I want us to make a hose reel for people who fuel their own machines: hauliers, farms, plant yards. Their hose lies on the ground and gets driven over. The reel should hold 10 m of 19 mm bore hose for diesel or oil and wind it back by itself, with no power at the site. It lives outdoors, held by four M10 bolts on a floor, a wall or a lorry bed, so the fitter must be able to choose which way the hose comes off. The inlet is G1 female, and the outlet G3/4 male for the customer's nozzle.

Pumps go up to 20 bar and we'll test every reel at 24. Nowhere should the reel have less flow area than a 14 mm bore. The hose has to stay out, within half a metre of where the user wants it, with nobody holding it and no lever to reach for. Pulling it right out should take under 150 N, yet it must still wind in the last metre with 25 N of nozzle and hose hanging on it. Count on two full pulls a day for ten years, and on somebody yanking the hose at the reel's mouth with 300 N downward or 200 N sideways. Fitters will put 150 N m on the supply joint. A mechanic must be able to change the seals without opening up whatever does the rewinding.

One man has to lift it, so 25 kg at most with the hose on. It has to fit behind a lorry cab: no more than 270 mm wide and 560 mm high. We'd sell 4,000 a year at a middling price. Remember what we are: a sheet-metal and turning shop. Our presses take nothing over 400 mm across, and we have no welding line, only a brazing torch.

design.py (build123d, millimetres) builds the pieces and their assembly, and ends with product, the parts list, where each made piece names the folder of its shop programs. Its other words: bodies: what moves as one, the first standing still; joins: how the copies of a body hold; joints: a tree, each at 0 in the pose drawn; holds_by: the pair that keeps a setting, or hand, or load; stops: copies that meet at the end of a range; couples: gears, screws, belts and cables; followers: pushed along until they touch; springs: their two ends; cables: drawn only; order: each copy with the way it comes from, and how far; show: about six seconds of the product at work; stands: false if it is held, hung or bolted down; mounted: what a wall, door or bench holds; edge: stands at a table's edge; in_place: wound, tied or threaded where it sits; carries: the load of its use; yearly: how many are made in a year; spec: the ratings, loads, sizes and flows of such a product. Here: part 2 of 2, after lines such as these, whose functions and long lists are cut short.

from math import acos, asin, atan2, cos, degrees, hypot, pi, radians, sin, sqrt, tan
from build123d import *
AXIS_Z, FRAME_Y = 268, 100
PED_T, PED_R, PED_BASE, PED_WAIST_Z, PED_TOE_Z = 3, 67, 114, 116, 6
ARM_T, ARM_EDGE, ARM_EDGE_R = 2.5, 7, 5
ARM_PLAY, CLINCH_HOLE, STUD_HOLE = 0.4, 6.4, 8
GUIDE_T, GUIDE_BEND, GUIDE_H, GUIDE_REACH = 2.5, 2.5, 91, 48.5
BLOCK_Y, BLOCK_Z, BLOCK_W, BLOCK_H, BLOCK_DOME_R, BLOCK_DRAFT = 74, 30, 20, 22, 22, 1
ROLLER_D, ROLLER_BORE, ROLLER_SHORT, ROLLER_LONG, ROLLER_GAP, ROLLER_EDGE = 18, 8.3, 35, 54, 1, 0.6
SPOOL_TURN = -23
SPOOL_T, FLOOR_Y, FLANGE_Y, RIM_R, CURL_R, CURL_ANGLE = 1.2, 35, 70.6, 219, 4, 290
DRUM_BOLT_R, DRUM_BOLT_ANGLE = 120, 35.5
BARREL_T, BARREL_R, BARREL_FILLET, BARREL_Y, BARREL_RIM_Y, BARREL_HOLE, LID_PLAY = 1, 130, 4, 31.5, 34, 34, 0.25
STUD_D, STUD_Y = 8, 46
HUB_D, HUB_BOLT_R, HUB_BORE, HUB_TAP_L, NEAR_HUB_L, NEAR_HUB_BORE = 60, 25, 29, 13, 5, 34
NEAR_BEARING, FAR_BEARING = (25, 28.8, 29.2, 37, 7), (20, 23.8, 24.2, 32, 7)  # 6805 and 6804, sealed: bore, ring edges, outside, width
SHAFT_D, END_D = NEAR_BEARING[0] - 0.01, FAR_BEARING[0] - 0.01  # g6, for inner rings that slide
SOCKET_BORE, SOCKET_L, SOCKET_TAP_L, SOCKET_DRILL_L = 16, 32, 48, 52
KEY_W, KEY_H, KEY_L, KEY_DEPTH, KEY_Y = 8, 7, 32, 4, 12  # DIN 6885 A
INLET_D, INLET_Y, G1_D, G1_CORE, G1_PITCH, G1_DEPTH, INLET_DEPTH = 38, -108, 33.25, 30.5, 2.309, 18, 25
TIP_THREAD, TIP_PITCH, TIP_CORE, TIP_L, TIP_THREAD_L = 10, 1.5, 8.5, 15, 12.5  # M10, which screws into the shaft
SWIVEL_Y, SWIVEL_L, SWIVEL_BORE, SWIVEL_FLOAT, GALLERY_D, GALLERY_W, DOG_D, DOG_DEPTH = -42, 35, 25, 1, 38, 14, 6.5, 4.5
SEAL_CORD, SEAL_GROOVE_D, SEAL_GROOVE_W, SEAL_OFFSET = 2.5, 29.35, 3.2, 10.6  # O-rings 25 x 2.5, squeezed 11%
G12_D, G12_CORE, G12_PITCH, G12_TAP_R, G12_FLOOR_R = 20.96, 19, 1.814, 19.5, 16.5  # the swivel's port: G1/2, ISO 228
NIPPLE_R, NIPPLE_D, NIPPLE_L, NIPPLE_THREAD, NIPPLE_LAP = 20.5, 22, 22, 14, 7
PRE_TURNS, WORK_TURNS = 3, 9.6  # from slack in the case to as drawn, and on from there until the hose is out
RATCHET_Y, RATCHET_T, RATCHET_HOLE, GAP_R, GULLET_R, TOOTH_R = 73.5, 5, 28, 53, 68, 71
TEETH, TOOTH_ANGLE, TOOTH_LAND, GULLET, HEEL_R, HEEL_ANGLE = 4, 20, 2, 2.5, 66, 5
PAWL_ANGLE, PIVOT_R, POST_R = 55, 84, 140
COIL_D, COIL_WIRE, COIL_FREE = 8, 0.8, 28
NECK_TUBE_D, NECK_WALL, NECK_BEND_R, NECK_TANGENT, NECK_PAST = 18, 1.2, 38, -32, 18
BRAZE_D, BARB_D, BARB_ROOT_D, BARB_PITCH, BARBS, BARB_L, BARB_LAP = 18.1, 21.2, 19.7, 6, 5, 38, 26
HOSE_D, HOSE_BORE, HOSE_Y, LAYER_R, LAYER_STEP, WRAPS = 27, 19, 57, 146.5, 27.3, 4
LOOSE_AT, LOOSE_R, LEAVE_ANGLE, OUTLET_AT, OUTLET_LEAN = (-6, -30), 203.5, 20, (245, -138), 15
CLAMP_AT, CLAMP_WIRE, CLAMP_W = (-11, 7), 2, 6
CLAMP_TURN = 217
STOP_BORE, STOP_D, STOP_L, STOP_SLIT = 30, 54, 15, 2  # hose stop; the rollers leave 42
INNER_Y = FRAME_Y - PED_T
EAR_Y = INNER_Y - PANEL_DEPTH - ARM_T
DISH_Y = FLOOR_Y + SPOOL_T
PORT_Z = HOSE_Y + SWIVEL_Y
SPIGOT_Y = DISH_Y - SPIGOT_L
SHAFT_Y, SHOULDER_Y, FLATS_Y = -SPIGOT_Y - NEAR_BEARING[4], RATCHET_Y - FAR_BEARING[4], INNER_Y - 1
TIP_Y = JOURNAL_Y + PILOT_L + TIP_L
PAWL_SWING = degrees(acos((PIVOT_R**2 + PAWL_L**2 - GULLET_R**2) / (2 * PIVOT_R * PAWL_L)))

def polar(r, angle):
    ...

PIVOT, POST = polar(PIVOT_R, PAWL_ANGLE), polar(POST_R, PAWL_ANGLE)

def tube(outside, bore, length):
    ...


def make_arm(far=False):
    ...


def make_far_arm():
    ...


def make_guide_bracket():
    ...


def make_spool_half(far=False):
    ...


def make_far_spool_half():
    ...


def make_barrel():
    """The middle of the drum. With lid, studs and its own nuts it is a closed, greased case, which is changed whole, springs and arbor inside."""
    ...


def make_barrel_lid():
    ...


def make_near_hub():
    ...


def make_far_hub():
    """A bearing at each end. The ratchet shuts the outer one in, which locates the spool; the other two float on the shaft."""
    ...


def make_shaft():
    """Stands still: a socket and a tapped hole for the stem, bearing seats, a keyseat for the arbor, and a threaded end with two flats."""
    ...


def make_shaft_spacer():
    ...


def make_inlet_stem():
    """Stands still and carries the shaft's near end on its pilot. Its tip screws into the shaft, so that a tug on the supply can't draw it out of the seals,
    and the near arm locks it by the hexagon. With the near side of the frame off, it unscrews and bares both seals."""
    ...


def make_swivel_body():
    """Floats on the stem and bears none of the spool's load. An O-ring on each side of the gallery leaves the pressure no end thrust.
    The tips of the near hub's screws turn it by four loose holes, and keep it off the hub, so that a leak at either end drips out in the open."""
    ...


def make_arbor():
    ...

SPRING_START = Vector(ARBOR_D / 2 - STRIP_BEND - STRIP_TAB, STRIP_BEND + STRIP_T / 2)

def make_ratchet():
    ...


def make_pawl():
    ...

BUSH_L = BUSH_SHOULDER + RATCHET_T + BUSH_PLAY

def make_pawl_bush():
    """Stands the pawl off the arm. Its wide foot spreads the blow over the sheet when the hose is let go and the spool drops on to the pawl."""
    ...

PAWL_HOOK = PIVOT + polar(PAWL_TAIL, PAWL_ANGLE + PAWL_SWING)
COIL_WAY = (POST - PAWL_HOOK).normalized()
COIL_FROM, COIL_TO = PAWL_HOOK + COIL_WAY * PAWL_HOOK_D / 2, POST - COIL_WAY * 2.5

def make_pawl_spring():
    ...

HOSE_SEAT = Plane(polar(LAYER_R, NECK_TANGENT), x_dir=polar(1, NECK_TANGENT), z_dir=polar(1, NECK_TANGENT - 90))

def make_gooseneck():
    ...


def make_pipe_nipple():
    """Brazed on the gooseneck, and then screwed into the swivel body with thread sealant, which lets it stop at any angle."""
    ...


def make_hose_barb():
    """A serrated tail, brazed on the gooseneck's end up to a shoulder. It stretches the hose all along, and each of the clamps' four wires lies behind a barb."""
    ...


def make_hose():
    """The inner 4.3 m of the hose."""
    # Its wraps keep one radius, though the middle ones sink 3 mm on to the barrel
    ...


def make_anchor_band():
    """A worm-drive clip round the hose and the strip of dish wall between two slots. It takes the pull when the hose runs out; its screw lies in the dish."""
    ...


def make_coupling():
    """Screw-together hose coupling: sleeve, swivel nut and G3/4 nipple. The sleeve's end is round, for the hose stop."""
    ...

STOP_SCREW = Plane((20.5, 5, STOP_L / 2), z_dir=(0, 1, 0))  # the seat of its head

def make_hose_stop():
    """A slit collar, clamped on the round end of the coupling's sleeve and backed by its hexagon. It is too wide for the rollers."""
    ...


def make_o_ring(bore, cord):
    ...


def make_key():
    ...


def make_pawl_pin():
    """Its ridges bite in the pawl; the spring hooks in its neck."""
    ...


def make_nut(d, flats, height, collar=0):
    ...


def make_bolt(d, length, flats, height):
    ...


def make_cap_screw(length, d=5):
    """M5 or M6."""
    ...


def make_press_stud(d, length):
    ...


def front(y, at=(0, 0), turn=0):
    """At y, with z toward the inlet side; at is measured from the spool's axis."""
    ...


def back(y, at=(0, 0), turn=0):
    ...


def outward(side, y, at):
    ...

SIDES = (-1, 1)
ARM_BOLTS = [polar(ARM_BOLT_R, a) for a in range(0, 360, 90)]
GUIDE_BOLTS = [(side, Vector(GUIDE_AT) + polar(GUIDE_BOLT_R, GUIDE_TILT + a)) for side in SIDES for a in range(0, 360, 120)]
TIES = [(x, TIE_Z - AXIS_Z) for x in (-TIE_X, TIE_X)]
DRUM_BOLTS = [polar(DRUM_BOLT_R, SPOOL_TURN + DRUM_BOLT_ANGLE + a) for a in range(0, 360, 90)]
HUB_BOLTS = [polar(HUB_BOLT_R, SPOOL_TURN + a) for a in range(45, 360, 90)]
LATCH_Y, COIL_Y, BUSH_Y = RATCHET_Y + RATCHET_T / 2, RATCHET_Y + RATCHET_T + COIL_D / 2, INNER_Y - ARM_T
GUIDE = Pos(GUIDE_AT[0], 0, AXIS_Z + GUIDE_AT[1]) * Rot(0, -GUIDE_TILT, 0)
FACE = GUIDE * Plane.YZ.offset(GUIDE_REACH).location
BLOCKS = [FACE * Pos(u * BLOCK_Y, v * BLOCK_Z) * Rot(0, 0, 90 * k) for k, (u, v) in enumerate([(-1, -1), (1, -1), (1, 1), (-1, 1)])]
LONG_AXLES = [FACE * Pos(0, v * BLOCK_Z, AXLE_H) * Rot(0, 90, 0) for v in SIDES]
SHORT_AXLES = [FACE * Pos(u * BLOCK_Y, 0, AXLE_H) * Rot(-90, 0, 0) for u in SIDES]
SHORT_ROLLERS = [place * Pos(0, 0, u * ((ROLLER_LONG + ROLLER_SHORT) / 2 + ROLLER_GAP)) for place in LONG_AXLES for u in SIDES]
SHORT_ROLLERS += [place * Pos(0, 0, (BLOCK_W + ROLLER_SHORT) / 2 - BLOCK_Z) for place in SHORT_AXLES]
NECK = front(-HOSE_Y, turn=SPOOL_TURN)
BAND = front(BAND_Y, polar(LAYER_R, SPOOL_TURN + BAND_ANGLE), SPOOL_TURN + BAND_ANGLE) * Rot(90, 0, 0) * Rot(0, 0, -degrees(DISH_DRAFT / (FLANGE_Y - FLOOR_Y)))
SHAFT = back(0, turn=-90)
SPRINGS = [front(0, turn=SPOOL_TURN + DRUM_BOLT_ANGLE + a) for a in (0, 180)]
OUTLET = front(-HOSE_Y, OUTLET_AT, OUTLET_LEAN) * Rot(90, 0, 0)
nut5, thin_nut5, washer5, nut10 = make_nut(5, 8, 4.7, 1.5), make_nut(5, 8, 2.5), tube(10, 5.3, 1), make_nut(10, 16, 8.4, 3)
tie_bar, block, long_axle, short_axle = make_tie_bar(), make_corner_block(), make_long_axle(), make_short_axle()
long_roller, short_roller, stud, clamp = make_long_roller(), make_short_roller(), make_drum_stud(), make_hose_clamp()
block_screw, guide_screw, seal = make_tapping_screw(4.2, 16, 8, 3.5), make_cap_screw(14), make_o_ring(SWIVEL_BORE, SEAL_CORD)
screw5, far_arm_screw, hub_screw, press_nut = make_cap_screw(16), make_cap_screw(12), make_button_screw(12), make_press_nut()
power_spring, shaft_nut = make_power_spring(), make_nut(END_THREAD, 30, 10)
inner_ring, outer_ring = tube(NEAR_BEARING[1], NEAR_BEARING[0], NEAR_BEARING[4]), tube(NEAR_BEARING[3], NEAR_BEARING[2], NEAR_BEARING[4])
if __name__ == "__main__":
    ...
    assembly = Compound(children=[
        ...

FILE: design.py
        *[front(0, at) * tie_bar for at in TIES],  # Tie bar
        *[outward(side, FRAME_Y, at) * nut10 for side in SIDES for at in TIES],  # Tie nut
        front(-INNER_Y) * make_arm(),  # Near arm-1
        back(INNER_Y) * make_far_arm(),  # Far arm-1
        *[back(ARM_T - INNER_Y, at) * screw5 for at in ARM_BOLTS],  # Arm screw
        *[outward(side, FRAME_Y, at) * washer5 for side in SIDES for at in ARM_BOLTS],  # Arm washer

        *[front(-FRAME_Y - 1, at) * nut5 for at in ARM_BOLTS],  # Arm nut
        *[back(FRAME_Y + 1, at) * far_arm_screw for at in ARM_BOLTS],  # Far arm screw
        *[front(INNER_Y - ARM_T, at) * press_nut for at in ARM_BOLTS],  # Far arm nut
        GUIDE * make_guide_bracket(),  # Guide bracket-1
        *[outward(side, EAR_Y + ARM_T, at) * washer5 for side, at in GUIDE_BOLTS],  # Guide washer
        *[outward(side, EAR_Y + ARM_T + 1, at) * guide_screw for side, at in GUIDE_BOLTS],  # Guide screw
        *[outward(-side, GUIDE_T - EAR_Y, at) * nut5 for side, at in GUIDE_BOLTS],  # Guide nut
        *[place * block for place in BLOCKS],  # Corner block
        *[place * Pos(0, 0, -GUIDE_T) * Rot(180, 0, 0) * block_screw for place in BLOCKS],  # Block screw
        *[place * long_axle for place in LONG_AXLES],  # Long axle
        *[place * short_axle for place in SHORT_AXLES],  # Short axle
        *[place * long_roller for place in LONG_AXLES],  # Long roller
        *[place * short_roller for place in SHORT_ROLLERS],  # Short roller
        front(-FLOOR_Y, turn=SPOOL_TURN) * make_spool_half(),  # Near spool half-1
        back(FLOOR_Y, turn=SPOOL_TURN + 180) * make_far_spool_half(),  # Far spool half-1
        SPRINGS[0] * Pos(0, 0, BARREL_Y) * make_barrel(),  # Barrel-1
        SPRINGS[0] * Pos(0, 0, -BARREL_Y) * make_barrel_lid(),  # Barrel lid-1
        *[front(0, at) * stud for at in DRUM_BOLTS],  # Drum stud
        *[outward(side, BARREL_Y, at) * washer5 for side in SIDES for at in DRUM_BOLTS],  # Barrel washer
        *[outward(side, BARREL_Y + 1, at) * thin_nut5 for side in SIDES for at in DRUM_BOLTS],  # Barrel nut
        *[outward(side, DISH_Y, at) * washer5 for side in SIDES for at in DRUM_BOLTS],  # Drum washer
        *[outward(side, DISH_Y + 1, at) * nut5 for side in SIDES for at in DRUM_BOLTS],  # Drum nut
        front(-DISH_Y, turn=SPOOL_TURN) * make_near_hub(),  # Near hub-1
        *[back(-FLOOR_Y, at) * hub_screw for at in HUB_BOLTS],  # Swivel screw
        front(-SPIGOT_Y) * inner_ring,  # Near bearing inner-1
        front(-SPIGOT_Y) * outer_ring,  # Near bearing outer-1
        back(DISH_Y, turn=SPOOL_TURN) * make_far_hub(),  # Far hub-1
        *[front(FLOOR_Y, at) * hub_screw for at in HUB_BOLTS],  # Hub screw
        back(SPIGOT_Y) * inner_ring,  # Middle bearing inner-1
        back(SPIGOT_Y) * outer_ring,  # Middle bearing outer-1
        front(RATCHET_Y) * tube(FAR_BEARING[1], FAR_BEARING[0], FAR_BEARING[4]),  # Far bearing inner-1
        front(RATCHET_Y) * tube(FAR_BEARING[3], FAR_BEARING[2], FAR_BEARING[4]),  # Far bearing outer-1
        front(RATCHET_Y + RATCHET_T, turn=SPOOL_TURN) * make_ratchet(),  # Ratchet-1
        *[back(RATCHET_Y + RATCHET_T, at) * screw5 for at in HUB_BOLTS],  # Ratchet screw
        SHAFT * make_shaft(),  # Shaft-1
        SHAFT * Plane.YZ.offset(SHAFT_D / 2 - KEY_DEPTH).location * Pos(0, KEY_Y) * make_key(),  # Key-1
        back(RATCHET_Y) * make_shaft_spacer(),  # Shaft spacer-1
        back(FRAME_Y) * tube(37, 21, 3),  # Shaft washer-1
        *[back(FRAME_Y + 3 + 10 * k) * shaft_nut for k in range(2)],  # Shaft nut
        SPRINGS[0] * make_arbor(),  # Arbor-1
        *[place * power_spring for place in SPRINGS],  # Power spring
        front(INNER_Y, PIVOT) * make_press_stud(STUD_HOLE, 40),  # Pawl stud-1
        front(BUSH_Y, PIVOT) * make_pawl_bush(),  # Pawl bush-1
        front(RATCHET_Y + RATCHET_T, PIVOT, PAWL_ANGLE + PAWL_SWING + 90) * make_pawl(),  # Pawl-1
        back(RATCHET_Y, PAWL_HOOK) * make_pawl_pin(),  # Pawl pin-1
        front(BUSH_Y - BUSH_L, PIVOT) * tube(16, 8.4, 1.6),  # Pawl washer-1
        front(BUSH_Y - BUSH_L - 1.6, PIVOT) * make_nut(8, 13, 6.8, 2.4),  # Pawl nut-1
        front(COIL_Y - COIL_D / 2 - 0.5, POST) * make_bolt(5, 25, 8, 3.5),  # Spring post-1
        front(EAR_Y, POST) * thin_nut5,  # Post nut-1
        back(EAR_Y + ARM_T, POST) * nut5,  # Post lock nut-1
        front(COIL_Y) * Plane(COIL_FROM, z_dir=COIL_WAY).location * make_pawl_spring(),  # Pawl spring-1
        back(0, turn=180) * make_inlet_stem(),  # Inlet stem-1
        front(SWIVEL_Y, turn=SPOOL_TURN) * make_swivel_body(),  # Swivel body-1
        *[front(side * SEAL_OFFSET - HOSE_Y) * seal for side in SIDES],  # Swivel seal
        NECK * Plane.YZ.offset(NIPPLE_R).location * make_pipe_nipple(),  # Pipe nipple-1
        NECK * make_gooseneck(),  # Gooseneck-1
        NECK * HOSE_SEAT.offset(NECK_PAST - BARB_L).location * make_hose_barb(),  # Hose barb-1
        NECK * make_hose(),  # Hose-1
        *[NECK * HOSE_SEAT.offset(at).location * Rot(0, 0, CLAMP_TURN) * clamp for at in CLAMP_AT],  # Hose clamp
        BAND * make_anchor_band(),  # Anchor band-1
        OUTLET * make_coupling(),  # Outlet coupling-1
        OUTLET * Pos(0, 0, 52.5) * make_o_ring(23.5, 3),  # Outlet seal-1
        OUTLET * make_hose_stop(),  # Hose stop-1
        OUTLET * STOP_SCREW.location * make_cap_screw(16, 6),  # Stop screw-1
    ])


def point(place, *local):
    return [round(v, 3) for v in (place * Pos(*local)).position] if local else [round(v, 3) for v in place.position]


def way(place):
    return [round(v, 5) for v in place.z_axis.direction]


def copies(name, last, first=1):
    return [f"{name}-{k}" for k in range(first, last + 1)]


def put(names, direction, travel):
    return {"put": [names] if isinstance(names, str) else names, "from": direction, "travel": travel}


def made(folder, material, finish, **more):
    return {"folder": folder, "material": material, "finish": finish, **more}


def thread(male, d, pitch, start, end):
    return {"male": male, "d": d, "pitch": pitch, "from": start, "to": end}


WHITE, BLACK, RUBBER, ZINC = "#e6e6e4 paint", "#2e2e33 plastic", "#303036 rubber", "zinc steel"
FRAME_STEEL = "structural steel S355"  # S355MC, its cold-forming grade
NEAR, FAR, OUT = [0, -1, 0], [0, 1, 0], way(FACE)
ROLLERS = list(zip(copies("Long roller", 2) + copies("Short roller", 6), LONG_AXLES + SHORT_ROLLERS))
DOWN = way(OUTLET)
ROLLER_LIFT = 2 * BLOCK_Z - BLOCK_W - ROLLER_SHORT
LOOSE_ANGLE = 360 * WRAPS + 90 - LEAVE_ANGLE
LOOSE_WRAPS = [front(HOSE_Y * (1 - 2 * u), Vector(LOOSE_AT) + polar(LOOSE_R, 90 - LOOSE_ANGLE * u), 90 - LOOSE_ANGLE * u) * Rot(90, 0, 0) for u in (k / 50 for k in range(51))]
LEAVES_COIL = point(LOOSE_WRAPS[-1])
HOSE_RATIO = round(radians(LAYER_R + LAYER_STEP / 2), 2)  # the mean of the two layers
SPOOL = ["Near spool half-1", "Far spool half-1", "Barrel-1", "Barrel lid-1", "Near hub-1", "Far hub-1", "Ratchet-1", "Near bearing outer-1", "Middle bearing outer-1", "Far bearing outer-1",
         "Swivel body-1", "Pipe nipple-1", "Gooseneck-1", "Hose barb-1", "Hose-1", "Anchor band-1", *copies("Swivel seal", 2), *copies("Hose clamp", 2),
         *copies("Power spring", 2),  # only their eyes go round with it: the hooks stay on the arbor and the coils wind down
         *[c for name in ("Drum stud", "Swivel screw", "Hub screw", "Ratchet screw") for c in copies(name, 4)],
         *[c for name in ("Barrel washer", "Barrel nut", "Drum washer", "Drum nut") for c in copies(name, 8)]]


def bearing(name):
    return [f"{name} bearing inner-1", f"{name} bearing outer-1"]


def nut_steps(name, first, outside):
    return [put(copies(f"{name} {piece}", first + 3, first), outside, 50) for piece in ("washer", "nut")]


product = {
    "name": "Spring-rewind fuel hose reel",
    "yearly": 4000,
    "pieces": {
        "Near pedestal": made("near_pedestal", FRAME_STEEL, WHITE),
        "Far pedestal": made("far_pedestal", FRAME_STEEL, WHITE),
        "Near arm": made("near_arm", FRAME_STEEL, WHITE),
        "Far arm": made("far_arm", FRAME_STEEL, WHITE),
        "Guide bracket": made("guide_bracket", FRAME_STEEL, WHITE),
        "Near spool half": made("near_spool_half", "steel DC01", WHITE),
        "Far spool half": made("far_spool_half", "steel DC01", WHITE),
        "Barrel": made("barrel", "galvanised steel DX51D", ZINC),
        "Barrel lid": made("barrel_lid", "galvanised steel DX51D", ZINC),
        "Tie bar": made("tie_bar", "free-cutting steel 11SMnPb30", ZINC),
        "Corner block": made("corner_block", "PA6", BLACK),
        "Long axle": made("long_axle", "free-cutting steel 11SMnPb30", ZINC),
        "Short axle": made("short_axle", "free-cutting steel 11SMnPb30", ZINC),
        "Long roller": made("long_roller", "HDPE", BLACK),

        "Short roller": made("short_roller", "HDPE", BLACK),
        "Drum stud": made("drum_stud", "cold-heading steel C10C", ZINC),
        "Inlet stem": made("inlet_stem", "free-cutting steel 11SMnPb30", "nickel", threads=[thread(True, TIP_THREAD, TIP_PITCH, [0, 0, TIP_Y], [0, 0, TIP_Y - TIP_THREAD_L])]),
        "Swivel body": made("swivel_body", "brass C360", "brass", threads=[thread(False, G12_D, G12_PITCH, [HUB_D / 2, 0, PORT_Z], [G12_TAP_R, 0, PORT_Z])]),
        "Pipe nipple": made("pipe_nipple", "brass C360", "brass", threads=[thread(True, G12_D, G12_PITCH, [0, 0, 0], [0, 0, NIPPLE_THREAD - 1.5 * G12_PITCH])]),
        "Gooseneck": made("gooseneck", "stainless steel 304", "chrome"),
        "Hose barb": made("hose_barb", "brass C360", "brass"),
        "Near hub": made("near_hub", "free-cutting steel 11SMnPb30", ZINC),
        "Far hub": made("far_hub", "aluminium 6061-T6", "aluminium"),
        "Shaft": made("shaft", "free-cutting steel 11SMnPb30", ZINC, threads=[thread(False, TIP_THREAD, TIP_PITCH, [0, 0, SHAFT_Y + SOCKET_L], [0, 0, SHAFT_Y + SOCKET_TAP_L])]),
        "Shaft spacer": made("shaft_spacer", "mild steel S235", ZINC),
        "Arbor": made("arbor", "aluminium 6061-T6", "aluminium"),
        "Power spring": made("power_spring", "spring steel", "blackened steel"),  # C100S+QT, blue-tempered power-spring strip of 1700 MPa or more
        "Ratchet": made("ratchet", "mild steel S235", ZINC),

        "Pawl": made("pawl", "mild steel S235", ZINC),
        "Pawl bush": made("pawl_bush", "brass C360", "brass"),
        "Pawl spring": made("pawl_spring", "stainless steel 304", "stainless steel"),
        "Hose": {"bought": "fuel hose 19 x 27, 10 m, 20 bar, braided NBR, antistatic", "material": "rubber NBR", "finish": RUBBER},
        "Hose clamp": {"bought": "double-wire hose clamp 25-29", "material": "steel", "finish": ZINC},
        "Anchor band": {"bought": "worm-drive hose clip DIN 3017 25-40 x 12", "material": "steel", "finish": ZINC},
        "Outlet coupling": {"bought": "hose coupling 19 mm x G3/4 male, sleeve end round 30 x 15", "material": "steel", "finish": "chrome"},
        "Outlet seal": {"bought": "ORING 23.5x3", "material": "rubber NBR"},
        "Hose stop": {"bought": "one-piece clamp collar 30 x 54 x 15, slit", "material": "aluminium 6061-T6", "finish": "aluminium",
                      "threads": [thread(False, 6, 1, point(STOP_SCREW.location, 0, 0, -5 - STOP_SLIT / 2), point(STOP_SCREW.location, 0, 0, -18))]},
        "Swivel seal": {"bought": "ORING 25x2.5", "material": "rubber NBR"},
        "Pawl pin": {"bought": "grooved pin with neck DIN 1469 3 x 12", "material": "steel", "finish": ZINC},
        "Key": {"bought": "parallel key DIN 6885 A 8 x 7 x 32", "material": "steel"},
        **{f"{end} bearing {ring}": {"bought": f"BEARING {size}"} for end, size in (("Near", 6805), ("Middle", 6805), ("Far", 6804)) for ring in ("inner", "outer")},
        **{name: {"bought": size, "finish": ZINC} for name, size in {
            "Tie nut": "ISO7040 M10", "Arm screw": "ISO4762 M5x16", "Arm washer": "ISO7089 M5", "Arm nut": "ISO7040 M5", "Far arm screw": "ISO4762 M5x12", "Far arm nut": "CLINCH M5",
            "Guide screw": "ISO4762 M5x14", "Guide washer": "ISO7089 M5", "Guide nut": "ISO7040 M5", "Block screw": "TAPPING 4.2x16", "Stop screw": "ISO4762 M6x16",
            "Barrel washer": "ISO7089 M5", "Barrel nut": "ISO4035 M5", "Drum washer": "ISO7089 M5", "Drum nut": "ISO7040 M5",
            "Swivel screw": "ISO7380 M5x12", "Hub screw": "ISO7380 M5x12", "Ratchet screw": "ISO4762 M5x16", "Shaft washer": "ISO7089 M20", "Shaft nut": "ISO4035 M20x1.5",
            "Pawl stud": "STUD M8x40", "Pawl washer": "ISO7089 M8", "Pawl nut": "ISO7040 M8", "Spring post": "ISO4017 M5x25", "Post nut": "ISO4035 M5", "Post lock nut": "ISO7040 M5"}.items()},
    },
    "bodies": {"frame": ["Near pedestal-1"], "spool": SPOOL, "pawl": ["Pawl-1", "Pawl pin-1"], "hose end": ["Outlet coupling-1", "Outlet seal-1", "Hose stop-1", "Stop screw-1"], **{name: [name] for name, _ in ROLLERS}},
    "joins": [["Pipe nipple-1", "Gooseneck-1", "solder"], ["Hose barb-1", "Gooseneck-1", "solder"],  # silver-brazed by torch
              ["Near bearing outer-1", "Near hub-1", "press"], ["Middle bearing outer-1", "Far hub-1", "press"], ["Far bearing outer-1", "Far hub-1", "press"],
              *[[name, "Far arm-1", "press"] for name in ("Pawl stud-1", *copies("Far arm nut", 4))], ["Pawl pin-1", "Pawl-1", "press"],
              ["Hose-1", "Hose barb-1", "press"], *[[name, "Hose-1", "clamp"] for name in ("Anchor band-1", *copies("Hose clamp", 2))],
              ["Hose stop-1", "Outlet coupling-1", "clamp"]],
    "joints": [{"name": "spool", "type": "hinge", "on": "frame", "moves": "spool", "at": [0, 0, AXIS_Z], "axis": FAR, "holds_by": ["Pawl-1", "Ratchet-1"]},
               {"name": "pawl", "type": "hinge", "on": "frame", "moves": "pawl", "at": point(front(LATCH_Y, PIVOT)), "axis": NEAR, "range": [-PAWL_SWING, 20]},
               {"name": "hose", "type": "cord", "on": "frame", "moves": "hose end", "at": LEAVES_COIL, "range": [0, round(360 * WORK_TURNS * HOSE_RATIO)]},
               *[{"name": name, "type": "hinge", "on": "frame", "moves": name, "at": point(place), "axis": way(place)} for name, place in ROLLERS[:6]],
               *[{"name": name, "type": "turn-slide", "on": "frame", "moves": name, "at": point(place), "axis": way(place), "range": [0, ROLLER_LIFT], "holds_by": "load"} for name, place in ROLLERS[6:]]],
    "couples": [{"follows": "hose", "drive": "spool", "ratio": HOSE_RATIO, "drum": "Hose-1"}],
    "followers": [{"joint": "pawl", "between": ["Pawl-1", "Ratchet-1"], "toward": -1}],
    "springs": [{"copy": "Pawl spring-1", "from": ["pawl", point(front(COIL_Y, PAWL_HOOK))], "to": ["frame", point(front(COIL_Y, POST))]},
                *[{"copy": name, "from": ["frame", point(place, SPRING_START)], "to": ["spool", point(place, -DRUM_BOLT_R - STUD_D / 2, 0, 0)]} for name, place in zip(copies("Power spring", 2), SPRINGS)]],
    "cables": [{"d": HOSE_D, "finish": RUBBER, "through": [["frame", point(place), way(place)] for place in LOOSE_WRAPS]},
               {"d": HOSE_D, "finish": RUBBER, "through": [["frame", LEAVES_COIL, way(LOOSE_WRAPS[-1])], ["hose end", point(OUTLET, 0, 0, 5), DOWN]]}],
    "stops": [{"joint": f"Short roller-{k}.slide", "at": at, "between": [f"Short roller-{k}", f"Corner block-{block}"]}
              for k, at, block in ((5, 0, 1), (5, ROLLER_LIFT, 4), (6, 0, 2), (6, ROLLER_LIFT, 3))],
    "order": [
        {"group": "gooseneck", "steps": [{"put": ["Gooseneck-1"]}, put("Pipe nipple-1", way(NECK * Rot(0, -90, 0)), 20), put("Hose barb-1", way(NECK * HOSE_SEAT.location), 40)]},
        {"group": "swivel", "steps": [{"put": ["Swivel body-1"]}, put(copies("Swivel seal", 2), NEAR, 50), put("@gooseneck", way(NECK * Rot(0, 90, 0)), 20)]},
        {"group": "springs", "steps": [{"put": ["Power spring-1"]}, put("Power spring-2", FAR, 80)]},
        {"group": "case", "steps": [{"put": ["Barrel-1"]}, put(copies("Drum stud", 4), FAR, 90), *nut_steps("Barrel", 1, NEAR), put("Arbor-1", FAR, 80),
                                    put("@springs", FAR, 80),  # they are greased and pushed in slack from a keeper band
                                    put("Barrel lid-1", FAR, 30), *nut_steps("Barrel", 5, FAR)]},
        {"group": "shaft", "steps": [{"put": ["Shaft-1"]}, put("Key-1", [0, 0, 1], 10)]},
        {"group": "near half", "steps": [{"put": ["Near hub-1"]}, put(bearing("Near"), FAR, 20), put("Near spool half-1", FAR, 60), put(copies("Swivel screw", 4), FAR, 20)]},
        {"group": "far half", "steps": [{"put": ["Far hub-1"]}, put(bearing("Far"), FAR, 20), put("Ratchet-1", FAR, 20), put(copies("Ratchet screw", 4), FAR, 20),
                                        put(bearing("Middle"), NEAR, 20), put("Far spool half-1", NEAR, 90), put(copies("Hub screw", 4), NEAR, 20)]},
        {"group": "pawl", "steps": [{"put": ["Pawl-1"]}, put("Pawl pin-1", NEAR, 20)]},
        {"group": "far side", "steps": [{"put": ["Far arm-1"]}, put(copies("Far arm nut", 4), NEAR, 20), put("Pawl stud-1", FAR, 40),
                                        put("Pawl bush-1", NEAR, 40), put("@pawl", NEAR, 20), put("Pawl washer-1", NEAR, 20), put("Pawl nut-1", NEAR, 20),
                                        put("Post nut-1", NEAR, 20), put("Spring post-1", NEAR, 40), put("Post lock nut-1", FAR, 20), put("Pawl spring-1", [COIL_WAY.Y, 0, -COIL_WAY.X], 80),
                                        put("Far pedestal-1", FAR, 40), put(copies("Arm washer", 8, 5), FAR, 20), put(copies("Far arm screw", 4), FAR, 20)]},
        {"group": "near side", "steps": [{"put": ["Near pedestal-1"]}, put("Near arm-1", FAR, 40), put(copies("Arm screw", 4), FAR, 30), *nut_steps("Arm", 1, NEAR)]},
        {"group": "rollers", "steps": [{"put": ["Long axle-1"]}, put("Long roller-1", FAR, 110), put("Short roller-1", NEAR, 60), put("Short roller-2", FAR, 60), put("Corner block-1", NEAR, 20), put("Corner block-2", FAR, 20),
                                       put(copies("Short axle", 2), way(GUIDE), 20), put(copies("Short roller", 6, 5), way(GUIDE), 60)]},
        {"group": "top rollers", "steps": [{"put": ["Long axle-2"]}, put("Long roller-2", FAR, 110), put("Short roller-3", NEAR, 60), put("Short roller-4", FAR, 60), put("Corner block-4", NEAR, 20), put("Corner block-3", FAR, 20)]},
        {"group": "guide", "steps": [{"put": ["@rollers"]}, put("@top rollers", way(GUIDE), 20), put("Guide bracket-1", [-v for v in OUT], 30), put(copies("Block screw", 4), [-v for v in OUT], 25)]},
        {"group": "outlet", "steps": [{"put": ["Outlet coupling-1"]}, put("Hose stop-1", [-v for v in DOWN], 20), put("Stop screw-1", way(OUTLET * STOP_SCREW.location), 25), put("Outlet seal-1", DOWN, 30)]},
        {"put": ["@case"]}, put("@shaft", FAR, 100), put("@near half", NEAR, 60), *nut_steps("Drum", 1, NEAR), put("@far half", FAR, 100), *nut_steps("Drum", 5, FAR),
        put("@swivel", NEAR, 60), put("Inlet stem-1", NEAR, 90),
        {"put": ["Hose-1"], "in_place": "wound"}, {"put": [*copies("Hose clamp", 2), "Anchor band-1"], "in_place": "opened"},  # all three are tightened before the hose is wound
        put("Shaft spacer-1", FAR, 60), put("@far side", FAR, 60), put("Shaft washer-1", FAR, 30), put("Shaft nut-1", FAR, 30), put("Shaft nut-2", FAR, 20),
        put(copies("Tie bar", 2), NEAR, 40), put("@near side", NEAR, 50),
        put(copies("Tie nut", 2), NEAR, 20), put(copies("Tie nut", 4, 3), FAR, 20),  # the spool is now given its PRE_TURNS from slack, and latched
        put("@guide", OUT, 80), put(copies("Guide washer", 3), NEAR, 20), put(copies("Guide washer", 6, 4), FAR, 20),
        put(copies("Guide screw", 3), NEAR, 25), put(copies("Guide screw", 6, 4), FAR, 25), put(copies("Guide nut", 3), FAR, 12), put(copies("Guide nut", 6, 4), NEAR, 12),
        put("@outlet", DOWN, 40)],  # the stop can't pass the rollers, so the bare hose goes through them first
    "show": [{"move": {"spool": 180 - 1.5 * TOOTH_ANGLE}, "seconds": 1.8}, {"move": {"spool": 180 - 2 * TOOTH_ANGLE}, "seconds": 1},  # pull, and ease back on to the latch
             {"move": {"spool": 180 + 2 * TOOTH_ANGLE}, "seconds": 1.2}, {"move": {"spool": 0}, "seconds": 2}],  # pull on into the gap, and walk the hose back; the pawl then trails on its other side
    "stands": False, "mounted": ["Near pedestal-1", "Far pedestal-1"],
    "edge": [1, 0, PED_BASE + 10],
    "carries": [{"on": ["Guide bracket-1"], "newtons": 300, "way": [0, 0, -1]}, {"on": ["Guide bracket-1"], "newtons": 200, "way": NEAR}],  # a hard tug on the hose, downward or 45 degrees aside
    "spec": {"size": [None, 238, 495], "mates": [["Inlet stem-1", "G1"]],
             "loads": [{"joint": "spool", "newton_metres": 16.7}, *[{"in": f"{name}-1", "bar": 20} for name in ("Inlet stem", "Swivel body", "Pipe nipple", "Gooseneck", "Hose barb")]],
             "flows": [{"of": "diesel", "bar": 20, "in": [0, INLET_Y + G1_DEPTH, AXIS_Z], "out": point(NECK * HOSE_SEAT.location, 0, 0, NECK_PAST - BARB_PITCH), "bore": 15}]},
}
